We sell electronic toys through supermarkets and toy chains, and families ask for a pet that moves and reacts. We need a walking robot puppy with a toy bone, for children from three years.

1. It walks forward on a hard indoor floor at 50 mm/s or more. It also sits down with its nose up and stands up again, each within 1.5 s.
2. It barks and changes its lit eyes when a child strokes its head or holds the bone against its muzzle, either side up.
3. It stands on its four paws with the power off.
4. Standing, it fits in 260 mm long, 150 mm wide and 190 mm high. With the bone it weighs 500 g at most.
5. It plays for 0.6 hours on a charge. It charges from a 5 V USB micro-B lead whose plug grip measures up to 10.6 by 8.5 mm.
6. Ears and tail survive a pull of 90 N. Ears, tail and paws survive 30 N sideways. The back survives a child leaning on it with 110 N.
7. Children will hold, block and twist the legs, also while it moves. Nothing may break, and the child must be able to put it right by hand.
8. It meets EN 71-1 and EN IEC 62115. The battery opens only with a tool. Any magnet stays shut in when its housing is pulled with 90 N.
9. It is used indoors and dry.
10. We plan 100,000 a year. This is a cheap product, and cost decides between solutions that work.
11. We have plastic and rubber moulding, blow moulding, thermoforming, painting and hand assembly. Regular suppliers do die casting, stamping, turning, wire forming, sewn goods, circuit boards, motors and batteries.

# The design

**Feet that never lift**

I start from a dog of about 430 g, or 4.2 N, plus a light bone. Knees would double the joints, so the legs are rigid and swing from one pivot each. Such feet stay on the floor, and a plain rubber sole would rub forward as much as it pushes back. Each paw therefore hides a 14 mm roller whose axle can shift 1.2 mm in a slot. As the leg swings forward, the roller turns. As the leg pushes back, the roller moves forward in its slot and a fixed edge enters its teeth.

Four servos, one to a leg, would walk and sit, but they cost four gearboxes and leave their teeth open to a child's hand. I use one motor for walking. Two cranks of 2.8 mm throw, half a turn apart, swing a rocker on each side by about 11° each way. One arm of the rocker pulls the shoulder lever back while the other pulls the hip lever forward, so diagonal legs move together and swing about 12° each way. The hind rollers then stride 24 mm and the front ones 30 mm.

At 86 rpm the hind stride gives 2 × 24 × 1.44 = 69 mm/s. A roller can lose up to one tooth, π × 14 / 12 = 3.7 mm, and the 1.2 mm shift before it holds. That leaves 55 mm/s.

The walking load is small. If the pushing feet carried all the weight at a grip of 0.6, they would push with 2.5 N. Over 48 mm a turn that is 0.12 J, or 0.019 N m on average and about 0.03 N m at the peak. A size 130 motor gives 0.7 mN m at 10,500 rpm. Four spur stages (3.6 × 3.2 × 3.2 × 3.3 = 122) at 90% each give 0.7 mN m × 122 × 0.66 = 0.056 N m. A worm at about 35% would give 0.030 N m and leave no reserve at the rated torque.

**Sitting down without knees**

The pivots are 63 mm apart and a hind leg reaches 67 mm to the floor. The legs share one plane, so a hind leg that folds forward strikes the front leg. It has to fold backward.

Each rocker is pinned on a second crank of 7 mm throw. Half a turn carries both rockers forward, which folds the hind legs back by about 85° and hardly moves the front ones. The two sides differ by about 3° there, because their walking cranks stand opposite each other. I accept that. Standing and sitting both lie close to dead centres, so the pose holds without a separate brake.

One motor with one-way clutches could drive both cranks. But the sitting crank is the rocker's fixed pivot during the walk, and a clutch would leave it free to turn one way. It gets its own motor, the same first three gears, and a fifth stage. At 365:1 it turns at 29 rpm and gives 0.7 mN m × 365 × 0.59 = 0.151 N m. I estimate that the nose rises by 22°, so the hips move 63 × sin 22° = 24 mm. Half the weight over that height is 0.05 J, or 0.016 N m averaged over half a turn. Peaks of several times that are covered.

The gears are moulded, acetal against nylon, on 2 mm steel pins. Each crank gear has an 8 mm hub running in the case, with a 3 mm hexagon bar through it. A half lap keys each crank in one position only. The crank's bore is 2.9 mm across flats, and that tight fit is all that keeps it on the bar, so the bar's tolerance matters.

**Legs that a child will twist**

A slipping clutch in the gear train looks cheaper than four clutches, but at a dead centre no torque reaches it and the links would take the whole load. The overload release belongs in each leg. Two ridges on the leg sit in notches of a nylon hub, held by a spring of 0.9 mm wire with four coils. Its rate is 79,000 × 0.9⁴ / (8 × 6.3³ × 4) = 6.5 N/mm. Compressed 3.5 mm it gives 23 N, and 30 N when the ridges lift by 1.2 mm. With 45° flanks at 5.7 mm radius and friction, I expect 0.25 to 0.35 N m, or 3 to 5 N at the paw. Walking needs about 0.1 N m at a leg, so the detent stays shut. A forced leg clicks round and is clicked back by hand.

**Shells, and what gets pulled**

At 100,000 a year the shells are ABS mouldings, and the dark visor is moulded in tinted PC. Blow-moulded bodies would save screws, but they cannot carry bearings and bosses inside. Torso, tail and legs split in upright planes and the head in a plane that leans 30° with the neck. Walls are 2 mm on torso and head and 1.6 mm on limbs and covers, with about 1° of draft. The heads of the torso and cover screws all face right, in deep wells, so the body closes from one side.

The tail ends in an 11 mm square neck with a flange, trapped between the torso halves. A push of 30 N, 36 mm behind the neck, bends it with 1.1 N m. If the tail's halves work as one, that is 7 MPa on 166 mm³. The push also acts 52 mm above the neck and twists it with 1.6 N m. Its halves are only screwed, so they must be cemented into a closed tube there, 1.6 N m / (2 × 88 × 1.6 mm³) = 6 MPa, and then tested.

The ear hangs on a 6 mm square peg in the head's seam. An outward 30 N at the tip, 40 mm below, makes 1.2 N m. The peg alone would see about 46 MPa at its corners, more than ABS bears. An 8.6 mm shoulder outside and a 9 mm washer inside therefore share it as a couple, which halves the peg's bending. For that the peg must become 0.4 mm shorter, as the washer still has 0.3 mm of play.

Another tight place is the leg's sleeve in its hub. A push of 30 N, 70 mm below the front pivot, is 2.1 N m on 62 mm³, or 34 MPa against roughly 40 for ABS. The notch at its sharp root comes on top, so sleeve, hub and collar must grow by 1 mm, 2.1 N m / 97 mm³ = 22 MPa, and the root be rounded.

**Power, senses and wires**

A 3.7 V, 0.35 Ah lithium cell holds 1.3 Wh. At an average of 1.8 W that lasts 0.72 h. Motor currents are limited to 1 A and 0.74 A, and only one motor runs at a time. The cell lies in the belly panel beside the charge board, with its socket and slide switch. The panel closes with an M2.5 screw in a trapped steel nut, because a thread in plastic would wear with repeated opening.

A copper foil under the crown senses stroking. A reed switch in the muzzle senses a 12 × 4 mm magnet in the bone, which is cheaper than a radio tag. It points forward, along the magnet's field. I estimate that it closes at about 12 mm from the bone's underside but only 5 mm from its lid. The speaker sits behind the chest grille.

One six-core flat cable runs through the hollow neck. The motor, switch, speaker and supply leads run along the gearbox, clear of the cranks, and no wire enters a leg or the tail. The supply pair has a loop, so the belly panel can swing open.

**Putting it together**

Gears and motors go into the right gearbox half, and funnels in the left half catch the seven pins as it closes. Main board, cranks, hubs, rockers and links follow, so the drive can be run before it is buried. Gearbox, tail, chest and finished head are laid in the left torso half, then the right half and the covers close over them. The belly panel comes next and the legs last. Prising off a pivot cap reaches the screw that frees a leg.

**Check against the brief**

- Walking speed: met by calculation at the cell's nominal 3.7 V, with 55 mm/s. With a tenth less speed near the end of a charge it is 49.5 mm/s: missed. The rollers must get 16 teeth instead of 12, for 52 mm/s; this and the grip are to be tested.
- Sitting and rising: met from rest by calculation, 1.0 s each at rated speed. Missed out of a walk: bringing the legs side by side first takes up to 0.7 s, so sitting down can take 1.7 s in all. The legs pass side by side twice a turn, so before release the walking crank's gear must get a second lobe for its position switch, opposite the first: 0.35 s + 1.04 s = 1.4 s. Near the end of a charge, a tenth slower, that becomes 1.54 s, so the sit cam must also get 26 teeth instead of 30, with module 0.89 instead of 0.8 on it and its pinion to keep the shafts in place: (0.35 + 0.90) / 0.9 = 1.4 s, to be timed then.
- Stroke and bone: to be tested, above all with the bone's lid side to the muzzle.
- Standing without power: not shown. The head's centre lies 46 mm ahead of the front pivots, so the centre of mass must be worked out. Missed if it is switched off while it sits: the controller must hold the power on until it is up.
- Size: met, 230 × 130 × 171 mm within 260 × 150 × 190 mm.
- Mass: met by estimate, 450 g with the bone against 500 g.
- Running time: met by calculation, 0.72 h against 0.6 h.
- USB plug: met; the window is 12 by 9.5 mm.
- Ear, tail and paw loads: to be tested; the ears' pegs, the tail's neck and the legs' sleeves must first be changed as above.
- Lean of 110 N: to be tested. At the end of a stride 27.5 N on a front leg, 15 mm off its pivot, makes 0.41 N m. The legs may click round and let the dog down on its belly, whose strength under 110 N must be worked out.
- Blocked legs: the detent is there for this; its torque is to be tested.
- Battery behind a tool: met. Magnet: glued in and shut behind two screws; the 90 N pull is to be tested.
- EN 71-1 and EN IEC 62115: to be tested. Front heel and hind toe come within about 5 mm, where a finger can be nipped with up to 5 N. Before release, heel and toe must be shortened by 8 mm between them, 12 − 5 = 7 mm and 1 mm to spare, so that a 12 mm gap for a finger stays open all through the stride; the dog sits on its hind toes, so the sit is to be tested with the shorter ones.
- Indoor, dry use: met; the seams are lapped but not sealed.
- Cost: not costed; quotes are needed.

The dog cannot steer or walk backward, and its only stop is the belly switch. The screw wells stay visible. I accept these for the price. The model below does not yet have the second lobe on the walking crank's gear, and its heels and toes are still the long ones; the other changes named above are missing too.

design.py (build123d, millimetres) builds the pieces and their assembly, and ends with product, the parts list, where each made piece names the folder of its shop programs. Its other words: bodies: what moves as one, the first standing still; joins: how the copies of a body hold; joints: a tree, each at 0 in the pose drawn; flexible: thin and springy; loops: pins that close a linkage; couples: gears, screws, belts and cables; cables: drawn only; order: each copy with the way it comes from, and how far; show: about six seconds of the product at work; along: threaded on before the wire is fixed; beside: lies by the product; bends: pressed aside as the other moves; yearly: how many are made in a year; spec: the ratings, loads, sizes and flows of such a product; turn: leaves its place by turning; drives: what moves each axis; balances: it walks, flies, swims or balances. Part 1 of 3:

FILE: design.py
"""Toy robot puppy: one motor walks it, and a second one folds its hind legs back, so that it sits with its nose up.

Most pieces are drawn in the side view: X forward, Y up, Z out to the dog's right, which is the way their moulds open.
"""

import math
from collections import namedtuple
from functools import cache
from itertools import accumulate

from build123d import *


RIGHT, LEFT = 1, -1  # the sign of Z in the side view
DRAFT, CORE_DRAFT, SHUT_OFF = 1, 0.6, 3  # on walls; on ribs, bosses and bores; where the mould's halves slide shut
WALL, THIN_WALL, RIB = 2, 1.6, 1.2  # torso and head; limbs, covers and gearbox
CORNER_R, ROOT_R = 1, 0.6  # inside corners: between walls; at the roots of ribs and bosses
SEAM_GAP, END_PLAY, RUN_PLAY, GLUE_GAP, LEAD_IN = 0.15, 0.3, 0.25, 0.08, 0.4
LAP = 1.2  # the tongue between two shells
GROOVE_W, GROOVE_DEPTH = 0.8, 0.4  # panel lines
FAR = 70  # beyond every shell

Screw = namedtuple("Screw", "d length head high pilot boss")
SHELL_SCREW = Screw(2.6, 8, 4.9, 2.2, 2, 5.4)
SMALL_SCREW = Screw(2.2, 6.5, 4.2, 1.8, 1.7, 4.6)
LINK_SCREW = Screw(2.2, 4.5, 6, 1.8, 1.7, 4.2)  # washer head
HUB_SCREW = Screw(2.6, 8, 7, 2.2, 2, 5)  # washer head
DOOR_SCREW = Screw(2.5, 6, 5, 2.1, 2.5, 5)  # M2.5
SPIGOT, WELL_FLOOR, WELL_REACH = 1, 1.5, 10  # a boss nests in the well opposite; deep wells reach past the seam
NUT_AF, NUT_H = 5, 2  # ISO 4032 M2.5
Washer = namedtuple("Washer", "bore d thick")
EAR_WASHER = Washer(3.2, 9, 0.8)  # ISO 7093 M3

# Torso: its outline in the middle plane, and how far the covers stand off it at each point
TORSO = [(55, 25, 2.6), (74, 25.5, 2.6), (87, 28, 2.6), (97.5, 35.5, 2.6), (104.5, 48, 2.6), (107.2, 62, 2.8), (101, 76.5, 3), (92.5, 94.5, 3),
         (77, 106, 4), (58, 109.5, 5.5), (42, 104.5, 6), (28, 101, 6), (14, 103, 4.8), (2, 105, 3.2), (-10, 102.5, 2.8), (-19.5, 94.5, 2.6),
         (-26, 84.5, 2.6), (-29, 73, 2.6), (-31, 60, 2.6), (-28, 47, 2.6), (-19, 36, 2.6), (-4, 30.5, 2.6), (12, 28, 2.6), (32, 26, 2.6)]
TORSO_HALF, COVER_HALF = 32, 34.6
FLANK = (35, 71), (0.58, 0.36)  # the flat of each flank: its middle, and its share of the outline
SHOULDER_PAD, SHOULDER_PAD_D, SHOULDER_PAD_Z = (66, 73), 42.5, 33
BELLY_LINE = [(21, 30), (33, 41), (49, 44), (66, 43.5), (78, 38), (83, 32)]
CHEST_SCREW = (80, 42)
TORSO_SCREWS = [CHEST_SCREW, (1, 37.8), (-12, 87)]  # the last two under the thigh and the saddle
COLLAR_D, COLLAR_Z = 17, 35.1  # the legs' bearings
THROAT = [(90.5, 63), (125, 63), (125, 92), (97, 92), (90.5, 76)]  # open under the yoke
NAPE = [(51, 118), (51, 103), (54, 100), (68, 100), (68, 118)]  # open under the yoke
COVER_POST_ROOM = 9.4

# Covers: runs of points that meet at corners
SADDLE = [[(-42, 69)], [(-21, 72), (-13, 82), (1, 86.5), (13, 78), (15.5, 64)], [(10, 51)], [(18, 46)],
          [(25.5, 53.5), (30.5, 62), (29, 69), (25.5, 81), (25.5, 90)], [(29, 100)], [(18, 114)], [(-42, 114)]]
YOKE = [[(39.5, 104), (41, 98.5), (43.5, 92)], [(48.5, 87), (58, 93.5), (70, 94.5), (81, 88.7), (87, 78.5)], [(87, 67.5), (94.5, 58.5)],
        [(101.5, 52.5)], [(124, 41)], [(124, 124)], [(47, 124)]]
COVER_BEVEL, COVER_BEVEL_Z = 3, 31.5  # the facets along their edges
HIP_ARCH, HIP_ARCH_D = (1, 67), 52  # the saddle is sunk round the thigh; its slope is a step
SADDLE_SCREWS, YOKE_SCREWS = [(-7, 96)], [(56, 105), (95.5, 71)]

# Chest
CHEST_PANEL = [[(93.5, 20)], [(125, 20)], [(125, 76)], [(104, 69.5), (97, 66)],
               [(90, 61), (85.5, 56), (84, 51), (86.5, 46), (91, 42.5), (93, 38)], [(93.5, 31.5)]]
GRILLE_AT, GRILLE_TILT = (103.2, 50.1), 24
GRILLE_D, GRILLE_RIM_D, GRILLE_RIM_H, GRILLE_DOME = 27, 33, 1.2, 2.8
GRILLE_FLAT = 13.6  # on its flange; keeps the slots upright
GRILLE_SLOTS, GRILLE_PITCH, GRILLE_SLOT_W = 6, 3.4, 1.5
SPEAKER_D, SPEAKER_H, SPEAKER_RIM, SPEAKER_RIM_H = 28, 5, 2, 0.6  # 28 mm 8 ohm loudspeaker
SPEAKER_TRAY, SPEAKER_FLOOR, SPEAKER_CUP = 2.6, 22, 13.5  # its basket and magnet
GRILLE_SEAT, SPEAKER_SEAT, CHEST_TUBE, CLAMP_SEAT = -1, -2.2, -6.6, -12.1  # levels along the grille's axis
CLAMP_SCREW_X, CLAMP_FOOT, CLAMP_DRAW = 20, (13.5, -16), 0.1  # the bosses end short, so the screws squeeze the speaker

# Belly panel
BELLY_PLAN = [(10, 0), (10.8, -20), (72, -20), (85, -13), (86, 0), (85, 13), (72, 20), (10.8, 20)]
BELLY_CORNER, BELLY_EDGE = 7, 2.5
BELLY_Z, BELLY_TOP, BELLY_KNEE, BELLY_SLOPE = 26, 36.2, 45, 6.5  # its floor rises rearward from the knee
BELLY_TAB, BELLY_TAB_Z = (6, 12), 32.6  # reach and width
BELLY_SCREW_X, NUT_BLOCK_Z, BELLY_STOPS = 50, 36.5, (19, 68)
CELL, CELL_X, FOAM_T = (31.5, 20, 7), 29.5, 1  # 702030 lithium cell
BOARD_T = 1.2
CHARGE_BOARD, CHARGE_BOARD_AT = (26, 30), (68.5, 34.1)
CHARGE_SCREWS, SWITCH_AT, SOCKET_AT = [(-3, 11.2), (-3, -11.2)], (6, 6.5), (4.5, -5)  # from its middle
SOCKET_WINDOW = (9.5, 12)  # for a USB micro-B plug, whose grip is 8.5 x 10.6 at most
SWITCH_BODY, SWITCH_LEVER, SWITCH_TRAVEL, SWITCH_PEG = (8.6, 4.4, 4.5), (2, 1.5, 4), 2, 4.1  # slide switch
SWITCH_WINDOW = (4.4, 7.4)  # room for a fingernail

# Head, in its own frame: Z looks forward and 30 degrees down, Y runs up its seam, X to the left
HEAD_CENTRE, HEAD_TILT, HEAD_R = (108.8, 122), 30, 48.7
FACE = [(0, -48.7, 48.7, 48.7), (6, -47.9, 48.2, 48.2), (13, -45.8, 46.9, 46.9), (20, -43.2, 44.4, 44.5), (27, -40.3, 40.5, 40.8),
        (34, -36.5, 34.7, 35.8), (40, -32.2, 27.1, 30), (44.6, -28, 18.2, 24.4), (48.2, -23.8, 7.8, 18.8), (50.9, -19.8, -1.2, 13),
        (52.5, -16, -6.6, 7.4), (53.2, -12.4, -10, 2)]  # at each Z: lowest, highest, half width
HEAD_SCREWS = {(19, 38.3): 0, (-19, 38.3): 0, (31, -18): 10, (-31, -18): 10}  # and how far each well reaches past the seam
WELL_LIP, WELL_LIP_Z = 1.3, 14.8  # the lip at the foot of each oval on the crown
CROSS_LINES = [[(12.5, 50), (14, 45), (15, 40.5), (11, 38.2), (0, 37.2)],
               [(20, -36), (17, -29), (12, -20), (7, -14.5), (0, -12.5)]]  # halves of the lines round the forehead and the mouth
FACE_LINES = [[(22, -15), (12.2, -20)], [(26.5, -24), (16.9, -28.9)], [(28.5, -28.4), (18.9, -33.4)],
              [(26.2, -23.8), (28.5, -28.7)]]  # and their mirror images
JAW_LINE = [(34, -35.6), (24, -38.6), (14, -39.2), (0, -39)]  # half of its upper edge
JAW_LEDGE = [(30.8, -1), (29, 5.5), (24, 12.6), (14, 22.4), (7, 26.5), (0, 27.9)]  # and of its lower edge, in X and Z
BROW_LINE, BROW_LEDGE = [(7.5, 49), (7.5, 37.8)], 12.2  # and its mirror image; the Z at which they end
SKULL_LINES = [[(-51, 2.2), (51, 2.2)], [(12.5, 51), (12.5, 43.5)], [(-12.5, 51), (-12.5, 43.5)], [(31, -26), (37.8, -26)], [(-31, -26), (-37.8, -26)]]
BROW_STEP, SKULL_STEP = (47.9, 8, (-13.8, 13.8, 40, 50)), (46, 16, (-50, 50, -39, 2.2))  # radius, Z, and the limits in X and Y
NECK_HALF, NECK_BACK, NECK_FRONT, NECK_FLANGE = 10, 10, 4, 2
NECK_TOP, NECK_BOTTOM = -48.9, -50.9  # the groove that the torso holds
NECK_RIBS = [(-14, -54, -47.6, 0), (-3, -60, -50, 12.6), (7.2, -60, -49.2, 0)]  # Z, lowest and highest Y, and X of the tip
VISOR = [(0, 8), (10, 9), (19, 12.8), (27, 17.3), (35, 19.5), (41.5, 15.5), (45.8, 5), (46, -7), (42.5, -17.5), (35.5, -22), (27, -22.8), (17, -21.5),
         (8, -20.2), (0, -20)]  # seen level, from the head's centre
VISOR_APEX, VISOR_T, VISOR_LAP, VISOR_END, BORDER_W, BORDER_PROUD = (0, 23, -10), 1.5, 2, 44.2, 3.3, 0.2  # the window's walls meet at the apex
NOSE_Y, NOSE_Z, NOSE_SIZE = -29, 41, (11.5, 7, 7)  # seen level: half width, half height, reach
NOSE_PEG, NOSE_SEAT = (0, -4), 44.5
EYE_X, EYE_Y, EYE_R, EYE_DEPTH, EYE_SEGMENTS, EYE_STEP = 20, -2, 8, 4, 6, 30
MASK_Z, MASK_T, MASK_TOP, MASK_BOTTOM, DIFFUSER_T = 26, 2, 17, -21, 0.3  # seen level
Lug = namedtuple("Lug", "seat wide edge")  # the Z of the boss that it lies on, its width, and the mask's edge that it leaves
MUZZLE_LUG, BROW_LUG = Lug(seat=34.5, wide=7, edge=MASK_BOTTOM), Lug(seat=15.5, wide=14, edge=MASK_TOP)
MASK_SCREWS = {(13, -16): MUZZLE_LUG, (-13, -16): MUZZLE_LUG, (0, 36): BROW_LUG}
EYE_BOARD, EYE_BOARD_Z, EYE_SCREWS = (64, 26), 21.5, [(20, -7), (-20, -7)]  # its front face
REED_AT, REED_Z, REED_D, REED_L, REED_LEAD = (0, -12), 41, 2.2, 14, 2.5  # it points at the mouth, along the field of the bone's magnet
REED_SLIT = 1.2  # in its socket, for the front lead and its wire
FOIL, FOIL_T = (26, 30), 0.1  # the touch pad under the crown

EAR = [(111, 92), (118, 94.5), (124, 101), (129.5, 113), (131.5, 129), (128, 145), (120.5, 155), (112, 158), (103, 154), (94.5, 143),
       (90.5, 127), (95.5, 107), (104, 95)]
EAR_DOME = [(128, 83), (138, 102), (140, 122), (137, 143), (127, 158), (112, 163), (96, 158), (85, 143), (82, 122), (84, 102), (94, 83), (111, 75)]
EAR_BASE, EAR_RISE, EAR_CROWN = 34, 31, ((111, 124), (0.02, 0.02))
EAR_LINE = [(92, 145), (103, 142.6), (112, 142.2), (121, 142.5), (131, 144.5)]
EAR_APEX = (111, 124, 15)  # where the walls of its rim meet
EAR_PEG_Y, EAR_PEG, EAR_POST_D, EAR_SEAT, EAR_INNER_SEAT = 12, 6, 8.6, 48.3, 43.2  # its peg lies in the head's seam
EAR_PAD, EAR_GUSSET = 5.2, 14  # from the post's middle
EAR_PEG_END = EAR_INNER_SEAT - END_PLAY

# Limbs: a tip, rows of (rear point, front point, depth outward, depth inward), a tip
LEG_SECTION = [(1, 0), (0.94, 0.35), (0.77, 0.7), (0.43, 0.94)]  # a quarter of a section, as shares of half width and depth
TAIL_SECTION = [(1, 0), (0.91, 0.38), (0.7, 0.71), (0.38, 0.92)]
TAIL = [(-56, 144.5), ((-63, 142), (-49, 140.5), 7, 7), ((-68.5, 134), (-46.5, 132.5), 10, 10), ((-72.5, 120), (-52, 119.5), 9.5, 9.5),
        ((-72.5, 107), (-52, 108), 9.5, 9.5), ((-68, 92), (-49, 100), 9.5, 9.5), ((-58, 79.5), (-43, 93.5), 9.5, 9.5),
        ((-46, 71.5), (-37, 90), 9.5, 9.5), ((-32, 68), (-29, 87.5), 9.5, 9.5), ((-19, 68), (-19, 87), 9.5, 9.5),
        ((-10, 71), (-10, 84), 6.5, 6.5), (-7, 77.5)]
TAIL_SCREWS, TAIL_WELL_FLOOR = [(-58, 130.5), (-58.5, 99), (-34.5, 78.5)], 3
TAIL_LINES = [[(-75, 120.5), (-50, 118)], [(-42, 95), (-60, 77.5)]]
TAIL_Y, TAIL_HOLE_D = 78, 21.6
TAIL_SHELF = TAIL_Y - TAIL_HOLE_D / 2 - 1.2  # the rib under that hole
TAIL_SHOULDER, TAIL_FLANGE, TAIL_NECK = -23.3, -20, 11  # X of the groove that the torso holds, and its width

# Legs hang from their pivots; lean is the right leg's angle forward, as it stands; arm is where its link is pinned on the rocker
Leg = namedtuple("Leg", "pivot seam lean rows sole facet lines screws ring_d ring_z lever link arm")
PIVOT_SCREWS = (0, -10), (0, 10)  # they hand the hub's bending to the deep outer shell
FRONT = Leg(pivot=(63, 77), seam=41, lean=-10, ring_d=25, ring_z=7.6, lever=15, link=20, arm=(15, -7),
            rows=((0, 15.5), ((-9, 13), (8.5, 13), 8.5, 3.6), ((-15.5, 6.5), (15, 5.5), 10.8, 4.8), ((-17.5, -3), (17, -3), 11.2, 5),
                  ((-15, -13.5), (15, -13.5), 10.4, 5.2), ((-10, -24), (14, -24), 9.8, 6.5), ((-8, -36), (15, -36), 9.5, 8),
                  ((-10.5, -48), (17.5, -48), 11, 12), ((-15.5, -60), (20.5, -60), 13, 16), ((-19, -69), (21.5, -69), 14.5, 18),
                  ((-20, -80), (22, -80), 15, 19), ((-13, -93), (15, -93), 10, 12), (1, -98)),
            sole=((-24, -69.6), (5, -75.9), (28, -71.3)), facet=(1.5, -72, 17.5), screws=((11.5, -65.5), *PIVOT_SCREWS),
            lines=(((-12, -25.5), (1, -29), (17, -32.5)), ((18, -37), (5, -40)), ((5, -39.7), (8, -56.3)), ((7.8, -56), (23, -56.5))))
HIND = Leg(pivot=(0, 67), seam=43, lean=10, ring_d=27, ring_z=8.4, lever=12, link=32.5, arm=(8.5, 12),
           rows=((-1, 22), ((-11, 19), (10, 20), 6.8, 3.8), ((-21.5, 11), (18, 12), 10.8, 6), ((-29, 1), (21, 0), 11.8, 6.9),
                 ((-31, -11), (19.5, -12), 11.8, 7.2), ((-28.5, -21), (15, -23), 11.4, 7.3), ((-26.5, -30), (8.5, -31.5), 10.4, 7.4),
                 ((-25, -38), (3.5, -37), 9.5, 8), ((-21, -45), (9.5, -42.5), 10.5, 9), ((-20, -52), (16, -50), 12.5, 10),
                 ((-20.5, -60), (18.3, -59), 14, 11), ((-21, -70), (19, -70), 14.5, 11.5), ((-14, -82), (12, -82), 10, 8.5), (-1, -87)),
           sole=((-28, -62.8), (-8, -65.3), (26, -62.4)), facet=(-1, -60.5, 19.5), screws=((-14, -57.5), *PIVOT_SCREWS),
           lines=(((-24, -45), (-7.4, -44.2)), ((-7.7, -44), (-3.8, -66))))
PAW_FACET = 3.2  # how far it cuts into the outer side of each paw
RING_POINT, RING_POINT_TILT = (26, 7.5, 3.6), 9  # the front ring's point: its reach, and its width at root and tip
CAP_D, CAP_SEAT, CAP_TOP, CAP_SLOT = 18.6, 1.2, 3.4, (11, 2)  # levels over the ring's floor
CAP_HOLE, CAP_HOOK, CAP_HOOK_L, CAP_BARB = (9, 8), (1.2, 4), 6.5, 0.55
ROLLER_D, ROLLER_DRUM, ROLLER_W, TYRE_W, ROLLER_TEETH, ROLLER_TIP, ROLLER_SHIFT = 14, 9, 6.4, 4, 12, 11.6, 1.2
PIN_D, ROLLER_PIN_L, TYRE_STRETCH = 2, 12, 0.3
ROLLER_GATE, GATE_ROOM, CHEEK_RIM = 4.1, 0.6, 0.9  # the gate's radius on the roller; the cheeks stand back from it, but for a rim
RING_GATE, RING_GATE_GROOVE = 10.4, 2  # the gate's radius on a ring's back, over a groove in the leg
GATE_FLAT = 0.4  # on the rims of the caps and the grille

# Drive; its levels are Z in the side view. Teeth, journals, pins, slots and detents run in silicone grease
Stage = namedtuple("Stage", "module teeth face back end")  # a wheel, its two faces, and the end of the pinion that is moulded on it
STAGES = [Stage(0.5, 36, 14.8, 11.8, 7.3), Stage(0.5, 32, 10.7, 8, 0), Stage(0.5, 32, 3.6, 0.6, -4.8), Stage(0.6, 33, -0.4, -4.4, -9.3),
          Stage(0.8, 30, -4.9, -9.1, None)]  # walking takes the first four, sitting all five
PINION_TEETH, PINION_W, BACKLASH, SHIFT = 10, 5.4, 0.05, 0.35
CRANK, CRANK_TURN, CRANK_WAYS = (30, 73), 130, (13, 351, 313, 320)  # the ways in which the shafts lie from one another, back to the motor
SIT, SIT_TURN, SIT_WAYS = (46, 59.5), 160, (208, 141, 156, 220, 192)
SIDE_BY_SIDE = -85  # the turn of the walking crank at which left and right legs stand alike
GEAR_PIN_L, GEAR_GRIP, PIN_SEAT_Z, FUNNEL_D, FUNNEL_Z = 36, 6.5, 15.15, 4.8, 13.9  # the funnels catch the pins as the case closes
PINION_LEVELS, MOTOR_Z = (15.4, 11.2), 9.1
MOTOR_D, MOTOR_FLATS, MOTOR_L, MOTOR_BOSS, MOTOR_BOSS_H, MOTOR_SHAFT_L, MOTOR_TABS = 20.1, 15.1, 25, 6.1, 1.6, 9, 6.6  # size 130 motor
SHAFT_AF, SHAFT_L, SHAFT_EDGE, PRESS = 3, 37, 0.35, 0.06
CRANK_PRESS = 0.1  # on drawn hexagon bar, EN 10278 h11
JOURNAL_D, KEY_LEVELS, BEARING_Z = 8, (13, 14.6), {RIGHT: 6, LEFT: 13.3}  # a crank laps half of its gear's hub, and so goes on one way only
CRANK_THROW, CRANK_PIN_D, CRANK_D = 2.8, 3.6, 12
SIT_THROW, SIT_PIN_D, SIT_CRANK_D = 7, 4.6, 20
LEVER_Z, LEVER_T, LINK_T, LINK_W, LINK_BOW, EYE_D = 20.1, 2.6, 2.2, 5, 3.4, 7.4
TRUNNION_D, TRUNNION_Z = 10, 25
HUB_D, HUB_SHOULDER_D, HUB_SHOULDER, HUB_FLOOR, HUB_RIM, HUB_END = 13.2, 15, 27.2, 27, 35.3, 39
SLEEVE_D, SLEEVE_FLOOR, DETENT_TIP, DETENT_LIFT = 9.9, 2.2, 0.6, 1.2  # a leg's sleeve in its hub, and the two ridges that drive it
SPRING_WIRE, SPRING_D, SPRING_COILS, SPRING_FREE = 0.9, 7.2, 4, 13
CASE = [(-15, 45.4), (-9.5, 43), (8, 43), (27, 39.7), (36.5, 39.7), (43, 44.4), (60, 44.4), (72, 47), (82, 59.2), (80, 66.5), (73, 71),
        (57.5, 84), (52, 86.3), (13, 86.3), (-2, 77), (-14, 73.8), (-18.9, 68), (-18.9, 63.4)]
CASE_HALF = 17.5
CASE_SCREWS = {(-12, 69.7): 120, (16.5, 82.3): 90, (58.8, 48.4): 270, (16, 45.6): 260}  # with the way to the wall
CASE_LUGS = {(-14.5, 78.2): 290, (79.5, 50.3): 140}
LEAD_CLIPS, LEAD_CLIP = [((77.5, 60), 20), ((-15, 63), 115)], (2.2, 2.4, 2.2)  # they take the pull off the motors' tags: slot, length, height
LEAD_SLOT, LEAD_SLOT_WAY, LEAD_SLOT_W = (1, 78.2), 120, 2.4  # where the position switches' leads leave the case
LEAF_BASE, LEAF_Z, LEAF_L, LEAF_T, LEAF_W, LEAF_GAP = (4.4, 6, 6.3), -11.25, (19, 8.5), 0.12, 2.5, 0.3  # the two position switches
LEAF_WAYS, LEAF_REST, LEAF_REACH = {CRANK: 105, SIT: 95}, 4.5, 13  # a blade's way and distance from its shaft, and its length to there
LOBE_R, LOBE_T, LOBE_END = 6.3, 1.3, -12.9  # a lobe lifts its blade by 1.8, of which 0.6 closes it
LOBE_PAST, SIT_LOBE = 48, 106  # at rest a lobe has just left its blade; the sit cam's keeps its switch closed for half a turn
MAIN_BOARD, MAIN_BOARD_AT, BOARD_KEEPER_X = (45, 31), (24, 87.2), 36
MAIN_PLUGS = {"walk motor": (1, 9.8), "head": (1, 0), "supply": (1, -9.8), "sit motor": (-1, 9.8), "switches": (-1, 0)}  # which end, and where across
SPEAKER_PLUG = (8, -11.2)  # upright
SUPPLY_PITCH = 1.5  # JST ZE; the motors' plugs are JST PH, so that none goes into the other's socket
CHARGE_PLUGS = {"cell": (-8, -7), "supply": (-9.5, 5)}  # their pins, from the board's middle; the cell's is under the board
EYE_PADS = {"foil": (-14, -10.5), "reed": (7, -10.5), "reed return": (-7, -10.5)}

# Bone: it lies on the floor, along Y
BONE_AT, BONE_L, BONE_W, BONE_LOBE, BONE_WAIST, BONE_HOLLOW = (135.3, 8), 80, 43.5, 11.5, 24, 9
BONE_LEVELS, BONE_BEVEL = (6.5, 12.3, 13.8), 2.6  # the tops of bottom, rim and lid
MAGNET_D, MAGNET_H = 12, 4
BONE_SCREWS, BONE_SEAT = [(0, -22), (0, 22)], 3.9  # from below; they clamp the rim between bottom and lid

O = (0, 0)
SIDE_PLACE = Location((0, 0, 0), (90, 0, 0))
HEAD = Plane((*HEAD_CENTRE, 0), (0, 0, -1), (math.cos(math.radians(HEAD_TILT)), -math.sin(math.radians(HEAD_TILT)), 0))  # in the side view
CHEST = Plane((*GRILLE_AT, 0), (0, 0, -1), (math.cos(math.radians(GRILLE_TILT)), -math.sin(math.radians(GRILLE_TILT)), 0))
NECK_PLANE = Plane(HEAD.origin, HEAD.z_dir, (0, 0, 1))  # the head's Z and Y, in the side view
PLAN = Plane((0, 0, 0), (1, 0, 0), (0, 1, 0))  # the floor, in the side view
LEVEL = Plane.XY.rotated((-HEAD_TILT, 0, 0))  # in the head's frame: Z level and forward


# Plain geometry


def polar(origin, radius, angle):
    return origin[0] + radius * math.cos(math.radians(angle)), origin[1] + radius * math.sin(math.radians(angle))


def way_to(a, b):
    return math.degrees(math.atan2(b[1] - a[1], b[0] - a[0]))


def slope(angle):
    return math.tan(math.radians(angle))


def inset(points, by):
    """A closed, anticlockwise row of points, moved inward; by is one size, or one for each point."""
    out = []
    for k, p in enumerate(points):
        before, here, after = (Vector(*q[:2]) for q in (points[k - 1], p, points[(k + 1) % len(points)]))
        way = ((here - before).normalized() + (after - here).normalized()) / 2
        size = (by[k] if isinstance(by, list) else by) / max(way.length, 0.5) / way.length
        out.append((here.X - way.Y * size, here.Y + way.X * size))
    return out


def chords(points):
    return [0, *accumulate(math.dist(a[:2], b[:2]) for a, b in zip(points, [*points[1:], points[0]]))]


def cornered(points):
    return [[p] for p in points]


def contour(shape, by, level, plane=Plane.XY):
    """A closed wire. shape: the points of one smooth curve, or runs of points that meet at corners."""
    smooth = not isinstance(shape[0], list)
    flat = shape if smooth else [p for run in shape for p in run]
    points, along = [plane.from_local_coords((*p, level)) for p in inset(flat, by)], chords(flat)
    if smooth:
        return Wire([Edge.make_spline(points, periodic=True, parameters=along)])
    starts, points = [0, *accumulate(map(len, shape))], [*points, points[0]]
    return Wire([Edge.make_line(*points[a:b + 1]) if b - a == 1 else Edge.make_spline(points[a:b + 1], parameters=along[a:b + 1])
                 for a, b in zip(starts, starts[1:])])


def prism(shape, *levels, plane=Plane.XY):
    """A solid through levels of (height, inset of the outline)."""
    return Solid.make_loft([contour(shape, by, level, plane) for level, by in levels], ruled=True)


def drafted(shape, start, end, draft=CORE_DRAFT, by=0.0, plane=Plane.XY):
    """An outline, true at level start, that widens by its draft toward level end; a negative draft narrows it."""
    return prism(shape, (start, by), (end, by - abs(end - start) * slope(draft)), plane=plane)


def block(x0, x1, y0, y1, start, end, draft=CORE_DRAFT, plane=Plane.XY):
    return drafted(cornered([(x0, y0), (x1, y0), (x1, y1), (x0, y1)]), start, end, draft, plane=plane)


def tongue(shape, tip, root, plane=Plane.XY):
    """A drafted outline with a lead-in round its tip."""
    step = math.copysign(2 * LEAD_IN, root - tip)
    return prism(shape, (tip, 0.8 * LEAD_IN), (tip + step, 0), (root, -abs(root - tip) * slope(CORE_DRAFT)), plane=plane)


def oblong(at, way, x0, x1, y0, y1):
    """The corners of a rectangle whose X points that way."""
    return cornered([polar(polar(at, x, way), y, way + 90) for x, y in ((x0, y0), (x1, y0), (x1, y1), (x0, y1))])


def web(a, b, thick, start, end, draft=CORE_DRAFT):
    way = way_to(a, b)
    return drafted(cornered([polar(a, thick / 2, way - 90), polar(b, thick / 2, way - 90), polar(b, thick / 2, way + 90),
                             polar(a, thick / 2, way + 90)]), start, end, draft)


def peg(at, d, start, end, draft=CORE_DRAFT, plane=Plane.XY):
    """Round, d across at level start, and widening by its draft toward level end."""
    base = Plane(plane.from_local_coords((*at, start)), plane.x_dir * 0.8 + plane.y_dir * 0.6, plane.z_dir * (1 if end > start else -1))
    high = abs(end - start)
    return Solid.make_cone(d / 2, d / 2 + high * slope(draft), high, base) if draft else Solid.make_cylinder(d / 2, high, base)


def mouth(at, d, level, inward, size=LEAD_IN):
    """The lead-in of a bore that opens at that level; inward: the sign of the way in."""
    return peg(at, d + 2 * size, level, level + inward * (size + 0.2), -45)


def stub(at, d, tip, root, draft=0.5):
    """A drafted round, d across behind the lead-in at its tip."""
    neck = tip + math.copysign(LEAD_IN, root - tip)
    return peg(at, d, neck, root, draft).fuse(peg(at, d, neck, tip, -45))


def pilot(at, screw, start, end, plane=Plane.XY):
    return peg(at, screw.pilot + 0.1, start, end, -CORE_DRAFT, plane)


def boss(at, screw, start, end, plane=Plane.XY, deep=None, more=0.0):
    """A screw boss with its pilot hole, from its tip at level start toward the wall."""
    floor = end if deep is None else start + math.copysign(deep, end - start)
    return peg(at, screw.boss + more, start, end, plane=plane) - pilot(at, screw, start, floor, plane)


def well(at, screw, floor, end=FAR, plane=Plane.XY):
    return peg(at, screw.head + 0.3, floor, end, plane=plane)


def sleeve(at, screw, start, end=FAR, plane=Plane.XY):
    """The tube round a screw's well."""
    return peg(at, screw.head + 0.3 + 2 * RIB, start, end, plane=plane)


def screw_way(at, screw, end=0):
    """The clearance hole through the floor of a well that ends at that level, and the seat for the boss opposite."""
    return [peg(at, screw.d + 0.3, end, end + SPIGOT + WELL_FLOOR + 1.5, 0), peg(at, screw.boss + SEAM_GAP, end - 0.5, end + SPIGOT, 0)]


def spigot(at, screw):
    return peg(at, screw.boss, 0, -SPIGOT, 0) - peg(at, screw.pilot + 0.1, 0, -SPIGOT, 0)


def rooted(room, ribs, where=lambda root: True):
    """A room less ribs and bosses, which are rounded where they stand on its wall, clear of the seam."""
    with BuildPart() as rest:
        add(room)
        add(ribs, mode=Mode.SUBTRACT)
        fillet([edge for edge in rest.edges(Select.NEW) if edge.center().Z > 5 and where(edge.center())], ROOT_R)
    return rest.part


def rib_frame(bars, plane=Plane.XY):
    """Ribs (x0, x1, y0, y1) that run from the seam to the wall, with round inside corners."""
    with BuildPart() as frame:
        with BuildSketch(plane) as plan:
            for x0, x1, y0, y1 in bars:
                with Locations((x0, y0)):
                    Rectangle(x1 - x0, y1 - y0, align=Align.MIN)
            face = plan.face()
            fillet([v for v in plan.vertices() if sum(face.is_inside(polar(tuple(v), 0.1, 45 + 90 * k)) for k in range(4)) == 3], CORNER_R)
        extrude(amount=36, taper=-CORE_DRAFT)
    return frame.part


def panel_lines(paths, under, floor=-1):
    """The steel that sinks panel lines into a skin, down to the body under it and no lower than floor."""
    strips = []
    for path in paths:
        ways = [way_to(path[max(k - 1, 0)], path[min(k + 1, len(path) - 1)]) for k in range(len(path))]
        out, back = ([polar(p, GROOVE_W / 2, way + turn) for p, way in zip(path, ways)] for turn in (-90, 90))
        strips += drafted([out[:-1], out[-1:], back[:0:-1], back[:1]], floor, FAR, 0.1).cut(under).solids()
    return strips


def step_line(radius, level, limits):
    """A panel line that runs round the way in which the mould opens is a small step, whose wall runs out into the skin"""
    return block(*limits, level, level + 4, 0) - peg(O, 2 * (radius - GROOVE_DEPTH), level, level + 4, -DRAFT)


def handed(part, side):
    return part if side == RIGHT else part.mirror(Plane.XY)


def pillow(outline, flat, half, base=0, past=False):
    """Half of a rounded body: quarter ellipses rise from its outline to its flat. past carries it a little beyond the seam."""
    first, last, wires = math.radians(4), math.radians(86), []
    for t in map(math.radians, [*([0] if past else []), 4, 11, 20, 31, 43, 55, 67, 77, 86]):
        share, rise = math.cos(t) / math.cos(first), (math.sin(t) - math.sin(first)) / (math.sin(last) - math.sin(first))
        points = [Vector(f[0] + (p[0] - f[0]) * share, f[1] + (p[1] - f[1]) * share, base + half * rise) for p, f in zip(outline, flat)]
        wires.append(Wire([Edge.make_spline(points, periodic=True, parameters=chords(flat))]))
    return Solid.make_loft(wires)


def closed_curve(points, steps):
    """A smooth closed curve through points, as a function of the distance along it."""
    n, rates = len(points), [Vector() for _ in points]
    for _ in range(16):
        for k in range(n):
            a, b = steps[k - 1], steps[k]
            rise = (points[k] - points[k - 1]) * (b / a) + (points[(k + 1) % n] - points[k]) * (a / b)
            rates[k] = (rise * 3 - rates[k - 1] * b - rates[(k + 1) % n] * a) / (2 * (a + b))

    def point(s):
        s, k = s % sum(steps), 0
        while s > steps[k]:
            s, k = s - steps[k], k + 1
        t, h, j = s / steps[k], steps[k], (k + 1) % n
        return (points[k] * (1 + 2 * t) + rates[k] * (t * h)) * (1 - t) ** 2 + (points[j] * (3 - 2 * t) + rates[j] * ((t - 1) * h)) * t * t

    return point


def limb(table, column, under, quarter):
    """Half of a limb, lofted through arches from its rear edge to its front edge. column: which depth of the rows."""
    top, *rows, bottom = table
    edge = [top, *(r[0] for r in rows), bottom, *(r[1] for r in reversed(rows))]
    along = chords(edge)
    steps = [b - a for a, b in zip(along, along[1:])]
    steps = [(a + b) / 2 for a, b in zip(steps, reversed(steps))]
    depths = [0, *(r[column] - under for r in rows), 0, *(under - r[column] for r in reversed(rows))]
    curve = closed_curve([Vector(*p, depth) for p, depth in zip(inset(edge, under), depths)], steps)
    arch, wires = [*quarter, (0, 1), *((-u, r) for u, r in reversed(quarter))], []
    for k in range(28):
        s = 0.6 + (sum(steps) / 2 - 1.2) * k / 27
        rear, front = curve(s), curve(-s)
        middle, across, up = (rear + front) / 2, Vector(rear.X - front.X, rear.Y - front.Y) / 2, Vector(0, 0, rear.Z)
        points = [middle + across * u + up * r for u, r in arch]
        ends = [up * 0.37 - across * 0.022, up * -0.37 - across * 0.022]  # they lean in, for draft
        wires.append(Wire([Edge.make_spline(points, ends, parameters=list(range(len(arch))), scale=False), Edge.make_line(points[-1], points[0])]))
    return Solid.make_loft(wires)


def ring_of(x, y, a, b, z):
    points = [(x + a * math.cos(t), y + b * math.sin(t), z) for t in (math.radians(22.5 * k - 80) for k in range(16))]
    return Wire([Edge.make_spline(points, periodic=True, parameters=list(range(17)))])


def on_skin(skin, points, plane=Plane.XY):
    """Points of a plane, carried along its normal out to a skin."""
    rays = [Axis(plane.from_local_coords((*at, 0)), plane.z_dir) for at in points]
    return [max((hit for hit, _ in skin.find_intersection_points(ray)), key=plane.z_dir.dot) for ray in rays]


def flare(rim, apex, more, start, end):
    """A cone from its apex through an anticlockwise rim that is widened by more, between two levels."""
    apex, steps = Vector(apex), [0, *accumulate((b - a).length for a, b in zip(rim, [*rim[1:], rim[0]]))]
    rays = [p - apex + (rim[(k + 1) % len(rim)] - rim[k - 1]).cross(p - apex).normalized() * more for k, p in enumerate(rim)]
    loops = [Edge.make_spline([apex + ray * ((z - apex.Z) / ray.Z) for ray in rays], periodic=True, parameters=steps) for z in (start, end)]
    return Solid.make_loft([Wire([loop.trim(k / 8, (k + 1) / 8) for k in range(8)]) for loop in loops], ruled=True)


def gear_outline(teeth, shift, module):
    """Involute teeth of 20 degrees; the first one points along X."""
    pitch, angle = module * teeth / 2, math.radians(20)
    base, root, tip = pitch * math.cos(angle), pitch - module * (1.25 - shift), pitch + module * min(1 + shift, 1.25)

    def half(radius):
        roll = math.acos(min(base / radius, 1))
        thick = module * (math.pi / 2 + 2 * shift * math.tan(angle)) - BACKLASH
        return math.degrees(thick / (2 * pitch) + math.tan(angle) - angle - math.tan(roll) + roll)

    radii, edges = (root, (max(root, base) + tip) / 2, tip), []
    for k in range(teeth):
        up, down, on = ([polar((0, 0), r, 360 * n / teeth + way * half(r)) for r in radii] for n, way in ((k, -1), (k, 1), (k + 1, -1)))
        edges += [Edge.make_three_point_arc(*up), Edge.make_line(up[-1], down[-1]), Edge.make_three_point_arc(*down[::-1]),
                  Edge.make_line(down[0], on[0])]
    return Face(Wire(edges))


def between(face, start, end):
    return Solid.extrude(Pos(0, 0, start) * face, (0, 0, end - start))


def hexagon_corners(across):
    return [polar((0, 0), across / math.sqrt(3), 60 * k) for k in range(6)]


def hexagon(across):
    return Face(Wire.make_polygon(hexagon_corners(across)))


def stadium(a, b, wide):
    """The face that a circle sweeps from a to b."""
    way, r = way_to(a, b), wide / 2
    near, far = [polar(a, r, way + turn) for turn in (90, 180, 270)], [polar(b, r, way + turn) for turn in (-90, 0, 90)]
    return Face(Wire([Edge.make_three_point_arc(*near), Edge.make_line(near[-1], far[0]), Edge.make_three_point_arc(*far),
                      Edge.make_line(far[-1], near[0])]))


# Where the shafts and levers stand


def facing(way, turn, teeth, mate):
    """The turn of a gear that meshes with one of so many teeth at that turn; way: from that one to this."""
    return way + 180 + 180 / mate - (turn - way) * teeth / mate


def train(at, turn, ways):
    """The place and turn of each shaft, from a motor to its crank."""
    shafts = [(at, turn)]
    for way, stage in zip(ways, reversed(STAGES[:len(ways)])):
        at, turn = polar(at, stage.module * (PINION_TEETH + stage.teeth) / 2, way), facing(way, turn, stage.teeth, PINION_TEETH)
        shafts.insert(0, (at, turn))
    return shafts


TRAINS = {"walk": train(CRANK, CRANK_TURN, CRANK_WAYS), "sit": train(SIT, SIT_TURN, SIT_WAYS)}
MOTORS = [(shafts[0][0], way_to(shafts[1][0], shafts[0][0])) for shafts in TRAINS.values()]  # a flat of each faces its first gear
GEAR_PINS = [at for shafts in TRAINS.values() for at, _ in shafts[1:-1]]
LEAVES = [(polar(polar(at, LEAF_REST, way), LEAF_REACH, way + 90), way) for at, way in LEAF_WAYS.items()]  # the roots of the blades
CASE_INNER, LINK_Z = CASE_HALF - THIN_WALL, LEVER_Z + LEVER_T + 0.2
LEG_PAD, SLEEVE_END = HUB_RIM + 0.1, HUB_FLOOR + END_PLAY  # the pad stands off the rim, so that the ridges bear on their flanks


# On each side a rocker is pinned on the sit crank, and the walking crank's pin runs in its slot. Walking swings the rocker, which moves
# the two legs against each other; sitting carries it forward, which folds the hind leg back by 85 degrees and the front leg by 8.


def sit_pin(sit=0):
    return polar(SIT, SIT_THROW, SIT_TURN + sit)


def crank_pin(side, walk=0):
    return polar(CRANK, CRANK_THROW, CRANK_TURN + walk - 90 * side)


def rocker_way(side, walk=0, sit=0):
    return way_to(sit_pin(sit), crank_pin(side, walk))


def rocker_pin(leg, side, walk=0, sit=0):
    way, (along, across) = rocker_way(side, walk, sit), leg.arm
    return polar(polar(sit_pin(sit), along, way), across, way + 90)


def lever_way(leg, side, walk=0, sit=0):
    """Where its link holds a leg's lever, which stands up from the pivot."""
    pin = rocker_pin(leg, side, walk, sit)
    far = math.dist(leg.pivot, pin)
    corner = math.degrees(math.acos((leg.lever ** 2 + far ** 2 - leg.link ** 2) / (2 * leg.lever * far)))
    return (way_to(leg.pivot, pin) + math.copysign(corner, leg.arm[1])) % 360


def lever_pin(leg, side):
    return polar(leg.pivot, leg.lever, lever_way(leg, side))


def leg_lean(leg, side):
    return leg.lean + lever_way(leg, side) - lever_way(leg, RIGHT)


def roller_at(leg):
    """In the leg: the roller meets the floor at both ends of the stride."""
    right, left = leg_lean(leg, RIGHT), leg_lean(leg, LEFT)
    return polar((0, 0), (leg.pivot[1] - ROLLER_D / 2) / math.cos(math.radians(right - left) / 2), -90 - (right + left) / 2)


# Skin: the outer bodies that the shells and covers are cut from; under gives the body so far beneath


def flat_of(outline, middle, share):
    return [(middle[0] + (p[0] - middle[0]) * share[0], middle[1] + (p[1] - middle[1]) * share[1]) for p in outline]


@cache
def torso_skin(under=0.0):
    return pillow(inset(TORSO, under), flat_of(TORSO, *FLANK), TORSO_HALF - under, past=under != 0)


@cache
def cover_skin(under=0.0):
    return pillow(inset(TORSO, [under - p[2] for p in TORSO]), flat_of(TORSO, *FLANK), COVER_HALF - under, past=under != 0)


@cache
def ear_skin(under=0.0):
    return pillow(inset(EAR_DOME, under), flat_of(EAR_DOME, *EAR_CROWN), EAR_RISE - under, EAR_BASE, past=under != 0)


@cache
def face_skin(under=0.0):
    size = 1 - under / HEAD_R
    return Solid.make_loft([ring_of(0, (low + high) / 2 * size, half * size, (high - low) / 2 * size, z * size) for z, low, high, half in FACE])


@cache
def skull_skin(under=0.0):
    return Solid.make_sphere(HEAD_R - under, Plane((0, 0, 0), (0.6, -0.8, 0), (0, 0, 1)), angle1=0)


@cache
def leg_skin(leg, outer, under=0.0):
    column = 2 if outer else 3
    heel, middle, toe = ((x, y + under) for x, y in leg.sole)
    (x, y, half), deep = leg.facet, leg.rows[-4][column] - (PAW_FACET if outer else -1)
    with BuildPart() as skin:
        add(limb(leg.rows, column, under, LEG_SECTION))
        add(drafted([[heel, middle], [toe], [(45, toe[1])], [(45, 40)], [(-45, 40)], [(-45, heel[1])]], -1, 25, -SHUT_OFF),
            mode=Mode.INTERSECT)  # rocker sole
        ovals = [Wire([Edge.make_ellipse(half - 1.2 * under + 0.55 * rise, deep - 1.1 * under + 0.2 * rise,
                                         Plane((x, y + rise, -1), (1, 0, 0), (0, 1, 0)))]) for rise in (-12, 110)]
        add(Solid.make_loft(ovals, ruled=True), mode=Mode.INTERSECT)  # the facet round the paw
    return skin.part


# Torso and covers. Each shell is its outside, which the mould's cavity forms, less its room, which the core forms.


def head_ball(more):
    return Solid.make_sphere(HEAD_R + more, Plane((*HEAD_CENTRE, 0), (0, 0, -1), (0.6, -0.8, 0)))


DEEP_FLOOR = SPIGOT + WELL_FLOOR - WELL_REACH


def deep_wells(places):
    return [well(at, SHELL_SCREW, DEEP_FLOOR) for at in places]


def deep_sleeves(places, end):
    return [sleeve(at, SHELL_SCREW, -WELL_REACH, end) for at in places]


def tail_hole(end):
    return peg((TAIL_Y, 0), TAIL_HOLE_D, -45, end, 0, Plane.YZ)


def belly_plan(by):
    with BuildSketch(PLAN) as plan:
        Polygon(*inset(BELLY_PLAN, by), align=None)
        fillet(plan.vertices(), BELLY_CORNER - by)
    return plan.sketch


@cache
def torso_blank():
    with BuildPart() as blank:
        add(torso_skin())
        opening = extrude(belly_plan(-0.15), amount=39, mode=Mode.PRIVATE)  # the panel line stops at it
        add([line - opening for line in panel_lines([BELLY_LINE], torso_skin(GROOVE_DEPTH))], mode=Mode.SUBTRACT)
        add(peg(SHOULDER_PAD, SHOULDER_PAD_D, SHOULDER_PAD_Z, 22))
        add([peg(leg.pivot, COLLAR_D, COLLAR_Z, TORSO_HALF - WALL) for leg in (FRONT, HIND)])
    return blank.part


@cache
def torso_outside(side):
    with BuildPart() as outside:
        add(torso_blank())
        if side == RIGHT:
            add(deep_sleeves(TORSO_SCREWS, 1))
            add(deep_wells(TORSO_SCREWS), mode=Mode.SUBTRACT)
        else:
            add(drafted(TORSO, 0, -LAP, -DRAFT, WALL / 2 + 0.1))  # tongue
    return handed(outside.part, side)


def neck_frame():
    # The bulkhead that holds the neck, with a rib at each end
    rear, _, front = NECK_RIBS
    with BuildPart() as frame:
        add(rib_frame([(rear[0], front[0], NECK_BOTTOM + END_PLAY, NECK_TOP - END_PLAY),
                       *((z - RIB / 2, z + RIB / 2, low, high) for z, low, high, _ in (rear, front))], NECK_PLANE))
        chamfer(frame.faces().sort_by(Axis.Z)[0].edges(), 0.3)  # lead-in
    return frame.part


def neck_bulkhead():
    # With the low rib in its middle, standing on the shoulder pad's wall
    z, low, high, tip = NECK_RIBS[1]
    with BuildPart() as bulkhead:
        add(neck_frame())
        add(block(z - RIB / 2, z + RIB / 2, low, high, tip, 36, plane=NECK_PLANE))
        fillet(bulkhead.edges(Select.NEW).filter_by(lambda edge: edge.length > 10), CORNER_R)
        add(peg(SHOULDER_PAD, SHOULDER_PAD_D + 12, SHOULDER_PAD_Z - WALL, 38, 0))
        fillet(bulkhead.edges(Select.NEW), ROOT_R)
        with BuildPart() as bearing:  # the shoulder's collar, which the rear rib meets
            add(peg(FRONT.pivot, COLLAR_D + 3, SHOULDER_PAD_Z - WALL, 36, 0))
            add(collar(FRONT))
            fillet(bearing.edges(Select.NEW), ROOT_R)
    return bulkhead.part


def tail_bulkhead():
    # With the shelf that braces it
    with BuildPart() as bulkhead:
        add(rib_frame([(TAIL_SHOULDER - 10, TAIL_SHOULDER + 1, TAIL_SHELF - RIB / 2, TAIL_SHELF + RIB / 2),
                       (TAIL_SHOULDER + 0.35, TAIL_FLANGE - 0.35, TAIL_SHELF - RIB / 2, TAIL_Y + 16)]))
        fillet(bulkhead.edges().sort_by_distance((TAIL_FLANGE, TAIL_SHELF - RIB, 18))[0], CORNER_R)
    return bulkhead.part


def nut_cage():
    # It holds the belly screw's nut, and is hollow behind it
    x, nut = BELLY_SCREW_X, NUT_BLOCK_Z + THIN_WALL
    with BuildPart() as cage:
        add(block(x - 4, x + 4, NUT_BLOCK_Z, nut + NUT_H + 2, 0, 34))
        add([block(x - NUT_AF / 2 - 0.1, x + NUT_AF / 2 + 0.1, nut, nut + NUT_H + 0.8, -1, 3.1, 0),
             peg((x, 0), DOOR_SCREW.d + 0.3, NUT_BLOCK_Z - 1, NUT_BLOCK_Z + 8, 0, PLAN)], mode=Mode.SUBTRACT)
        with BuildSketch(Plane.XY.offset(3.1)):
            with Locations((x, nut + NUT_H / 2 + 0.4)):
                RectangleRounded(3.8, NUT_H + 0.8, CORNER_R)
        extrude(amount=31, taper=CORE_DRAFT, mode=Mode.SUBTRACT)
    return cage.part


def shoulder_room():
    with BuildPart() as room:
        add(peg(SHOULDER_PAD, SHOULDER_PAD_D - 2 * WALL, SHOULDER_PAD_Z - WALL, 22))
        fillet(room.edges().sort_by(Axis.Z)[-1], ROOT_R)
    return room.part


def collar(leg):
    return peg(leg.pivot, COLLAR_D - 0.4, HUB_SHOULDER + END_PLAY, 34)


@cache
def torso_hollow():
    # The room that both halves share, with its ribs and the openings across the seam
    slot_foot, slot_way = SADDLE_SCREWS[0], 115
    stops = [block(x - RIB / 2, x + RIB / 2, BELLY_TOP + 0.2, BELLY_TOP + 4.6, CASE_HALF + END_PLAY, 36) for x in BELLY_STOPS]
    opened = torso_skin(WALL) + extrude(belly_plan(-0.25), amount=39, mode=Mode.PRIVATE)  # for the belly panel, whose rim lies under the stops
    ribbed = rooted(opened, [neck_frame(), *stops, collar(HIND)])
    ribbed = rooted(ribbed, nut_cage(), lambda root: math.dist((root.X, root.Y), (BELLY_SCREW_X, NUT_BLOCK_Z + THIN_WALL + NUT_H / 2)) > 2.3)
    with BuildPart() as room:
        add(rooted(ribbed, tail_bulkhead(), lambda root: root.X > TAIL_SHOULDER + 1 or root.Y < TAIL_SHELF))
        add(shoulder_room())
        add(head_ball(1.5))
        add(drafted(CHEST_PANEL, -2, 36, -CORE_DRAFT, -SEAM_GAP))
        add([drafted(cornered(opening), -2, 36, -CORE_DRAFT) for opening in (THROAT, NAPE)])
        add(drafted([[polar(slot_foot, COVER_POST_ROOM / 2, slot_way + turn) for turn in (90, 135, 180, 225)],
                     [polar(slot_foot, COVER_POST_ROOM / 2, slot_way - 90)],
                     *([polar(polar(slot_foot, 14, slot_way), COVER_POST_ROOM / 2, slot_way + turn)] for turn in (-90, 90))], -2, 32, -CORE_DRAFT))
        add(tail_hole(TAIL_SHOULDER + END_PLAY))
        add([neck_bulkhead(), tail_bulkhead()], mode=Mode.SUBTRACT)  # they stand on in the openings
        # the notches for the neck and the tail
        add([block(-NECK_BACK - 0.25, NECK_FRONT + 0.25, NECK_BOTTOM - 1, NECK_TOP + 1, -1, NECK_HALF + SEAM_GAP, -CORE_DRAFT, NECK_PLANE),
             block(TAIL_SHOULDER - 1, TAIL_FLANGE + 1, TAIL_Y - TAIL_NECK / 2 - 0.2, TAIL_Y + TAIL_NECK / 2 + 0.2, -1, TAIL_NECK / 2 + SEAM_GAP,
                   -CORE_DRAFT)])
        with BuildSketch(Plane.XZ.offset(-TAIL_Y)):  # the lead-in for the tail's groove
            for x, way in ((TAIL_SHOULDER + 0.35, 1), (TAIL_FLANGE - 0.35, -1)):
                Polygon((x + 0.4 * way, -0.2), (x - 0.2 * way, 1.2), (x - 0.2 * way, -0.2), align=None)
        extrude(amount=TAIL_NECK / 2 + 4.5, both=True)
        # the rib in front of the speaker clamp's foot
        add(web(*(tuple(CHEST.from_local_coords((0, y, CLAMP_SEAT + 0.95)))[:2] for y in (CLAMP_FOOT[1] - 0.5, CLAMP_FOOT[1] + 3)), RIB, 10, 30),
            mode=Mode.SUBTRACT)
        for leg in (FRONT, HIND):
            add([peg(leg.pivot, HUB_D + RUN_PLAY, COLLAR_Z + 0.2, HUB_SHOULDER), mouth(leg.pivot, HUB_D + RUN_PLAY, HUB_SHOULDER + END_PLAY, 1)])
    return room.part

def board_keeper():
    # The notched rib that holds the main board's right edge
    x, y, edge = BOARD_KEEPER_X, MAIN_BOARD_AT[1], MAIN_BOARD[1] / 2 + END_PLAY
    return (block(x - RIB / 2 - 0.1, x + RIB / 2 + 0.1, y + END_PLAY, y + 20, edge - 2, 36)
            - block(x - RIB, x + RIB, y - 1, y + BOARD_T + 0.2, edge, edge - 3, SHUT_OFF))


def off_steep_wall(root):
    """The boss under the thigh grows out of the wall at a flat angle, and has no rounded root."""
    return math.dist((root.X, root.Y), TORSO_SCREWS[1]) > SHELL_SCREW.boss


@cache
def torso_room(side):
    with BuildPart() as room:
        if side == RIGHT:
            add(rooted(torso_hollow(), [*deep_sleeves(TORSO_SCREWS, 36), board_keeper()], off_steep_wall))
            add([way for at in TORSO_SCREWS for way in screw_way(at, SHELL_SCREW, -WELL_REACH)])
            add(drafted(TORSO, -1, LAP + 0.2, -DRAFT, WALL / 2 - 0.05) - drafted(TORSO, -2, 3, 0, WALL + 0.4))  # groove
        else:
            tips = {**dict.fromkeys(TORSO_SCREWS, WELL_REACH - SPIGOT), **dict.fromkeys(CASE_LUGS, CASE_HALF)}
            add(rooted(torso_hollow(), [boss(at, SHELL_SCREW, tip, 36) for at, tip in tips.items()],
                       lambda root: off_steep_wall(root) and all(math.dist((root.X, root.Y), at) > SHELL_SCREW.pilot for at in tips)))
    return handed(room.part, side)


def shell(outside, room):
    with BuildPart() as piece:
        add(outside)
        add(room, mode=Mode.SUBTRACT)
    return piece.part


def make_torso_right():
    return shell(torso_outside(RIGHT), torso_room(RIGHT))


def make_torso_left():
    return shell(torso_outside(LEFT), torso_room(LEFT))


COVERS = {"saddle": (SADDLE, SADDLE_SCREWS), "yoke": (YOKE, YOKE_SCREWS)}


@cache
def cover_blank(name):
    with BuildPart() as blank:
        add(cover_skin())
        add(prism(COVERS[name][0], (-3, 0), (COVER_BEVEL_Z, 0.4), (COVER_HALF + 0.5, 0.4 + COVER_BEVEL)), mode=Mode.INTERSECT)
        if name == "saddle":
            add(peg(HIP_ARCH, HIP_ARCH_D, TORSO_HALF / 2, FAR, DRAFT) - cover_skin(GROOVE_DEPTH), mode=Mode.SUBTRACT)
    return blank.part


@cache
def cover_outside(name, side):
    with BuildPart() as outside:
        add(cover_blank(name))
        if side == RIGHT:
            add(deep_sleeves(COVERS[name][1], 1))
            add(deep_wells(COVERS[name][1]), mode=Mode.SUBTRACT)
    return handed(outside.part, side)


def cover_gap(name):
    """What passes through a cover's edge."""
    return tail_hole(TAIL_SHOULDER) if name == "saddle" else peg(O, GRILLE_RIM_D + 0.8, CHEST_TUBE - 1, 25, 0, CHEST)


def cover_land(name, side):
    """What lies under a cover's edge, and runs on beyond it."""
    return handed(torso_skin(-SEAM_GAP) - prism(COVERS[name][0], (-20, THIN_WALL / 2), (FAR, THIN_WALL / 2)) + cover_gap(name), side)


@cache
def cover_hollow(name):
    with BuildPart() as room:
        add(cover_skin(THIN_WALL))
        add(prism(COVERS[name][0], (-1, THIN_WALL), (COVER_BEVEL_Z - 1, THIN_WALL + 0.8), (COVER_HALF - 1, THIN_WALL + 0.4 + COVER_BEVEL)),
            mode=Mode.INTERSECT)
        add(torso_skin(-SEAM_GAP))  # its skirt stands on the torso
        add(cover_gap(name))
        if name == "yoke":
            add(head_ball(0.4))
            add(peg(SHOULDER_PAD, SHOULDER_PAD_D + 2 * SEAM_GAP, SHOULDER_PAD_Z + SEAM_GAP, 22))
    return room.part


@cache
def cover_room(name, side):
    with BuildPart() as room:
        add(cover_hollow(name))
        if side == RIGHT:
            add(deep_sleeves(COVERS[name][1], 36), mode=Mode.SUBTRACT)
            add([way for at in COVERS[name][1] for way in screw_way(at, SHELL_SCREW, -WELL_REACH)])
        else:
            add([boss(at, SHELL_SCREW, WELL_REACH - SPIGOT, 36, deep=14) for at in COVERS[name][1]], mode=Mode.SUBTRACT)
    return handed(room.part, side)


def make_saddle_right():
    return shell(cover_outside("saddle", RIGHT), cover_room("saddle", RIGHT))


def make_saddle_left():
    return shell(cover_outside("saddle", LEFT), cover_room("saddle", LEFT))


def make_yoke_right():
    return shell(cover_outside("yoke", RIGHT), cover_room("yoke", RIGHT))


def make_yoke_left():
    return shell(cover_outside("yoke", LEFT), cover_room("yoke", LEFT))


# Tail


@cache
def tail_outside(side):
    half = TAIL_NECK / 2
    with BuildPart() as outside:
        add(limb(TAIL, 2, 0, TAIL_SECTION))
        add(panel_lines(TAIL_LINES, limb(TAIL, 2, GROOVE_DEPTH, TAIL_SECTION)), mode=Mode.SUBTRACT)
        add(block(TAIL_SHOULDER, 0, 60, 95, 0, 15, DRAFT), mode=Mode.SUBTRACT)
        add(block(TAIL_SHOULDER - 1, TAIL_FLANGE + 1, TAIL_Y - half, TAIL_Y + half, 0, half, -CORE_DRAFT))  # square neck
        add(block(TAIL_FLANGE, 0, TAIL_Y - half - 2, TAIL_Y + half + 2, 0, half + 2, -CORE_DRAFT)
            & block(-FAR, TAIL_FLANGE + WALL, 60, 95, 0, half + 2, -SHUT_OFF))  # flange
        if side == RIGHT:
            add([well(at, SMALL_SCREW, TAIL_WELL_FLOOR, 15) for at in TAIL_SCREWS], mode=Mode.SUBTRACT)
        else:
            add([spigot(at, SMALL_SCREW) for at in TAIL_SCREWS])
    return handed(outside.part, side)


@cache
def tail_room(side):
    half = TAIL_NECK / 2 - THIN_WALL
    with BuildPart() as room:
        add(limb(TAIL, 2, THIN_WALL, TAIL_SECTION))
        add(block(TAIL_SHOULDER - THIN_WALL, 0, 60, 95, 0, 15, DRAFT), mode=Mode.SUBTRACT)
        add(block(TAIL_SHOULDER - 3, TAIL_FLANGE + 4, TAIL_Y - half, TAIL_Y + half, 0, half, -CORE_DRAFT))
        if side == RIGHT:
            add([sleeve(at, SMALL_SCREW, 0, 15) for at in TAIL_SCREWS], mode=Mode.SUBTRACT)
            add([way for at in TAIL_SCREWS for way in screw_way(at, SMALL_SCREW)])
        else:
            add([boss(at, SMALL_SCREW, 0, 15) for at in TAIL_SCREWS], mode=Mode.SUBTRACT)
    return handed(room.part, side)


def make_tail_right():
    return shell(tail_outside(RIGHT), tail_room(RIGHT))


def make_tail_left():
    return shell(tail_outside(LEFT), tail_room(LEFT))


# Legs: an outer and an inner shell, each drawn bulging toward +Z and then handed


def ring_outline(leg, more):
    """The ring as seen from the side; the front one has a point."""
    with BuildSketch() as outline:
        Circle(leg.ring_d / 2 + more)
        if leg is FRONT:
            reach, root, tip = RING_POINT
            Polygon((-root / 2 - more, -leg.ring_d / 2 + 1), (-tip / 2 - more, tip / 2 - reach), (tip / 2 + more, tip / 2 - reach),
                    (root / 2 + more, -leg.ring_d / 2 + 1), align=None)
            fillet([v for v in outline.vertices() if -leg.ring_d / 2 - 1 < v.Y < -5], 3 - more)
            with Locations((0, tip / 2 - reach)):
                Circle(tip / 2 + more)
    return outline.sketch


def ring_recess(leg, more, floor):
    return Solid.extrude(Pos(0, 0, floor) * Rot(0, 0, RING_POINT_TILT) * ring_outline(leg, more).face(), (0, 0, 8))


def ridge(way, base, tip, flat, long):
    """A ridge with flanks of 45 degrees, across an axis."""
    half = flat / 2 + abs(tip - base)
    section = Face(Wire.make_polygon([(-long / 2, y, z) for y, z in ((-half, base), (half, base), (flat / 2, tip), (-flat / 2, tip))]))
    return Solid.extrude(section, (long, 0, 0)).rotate(Axis.Z, way)
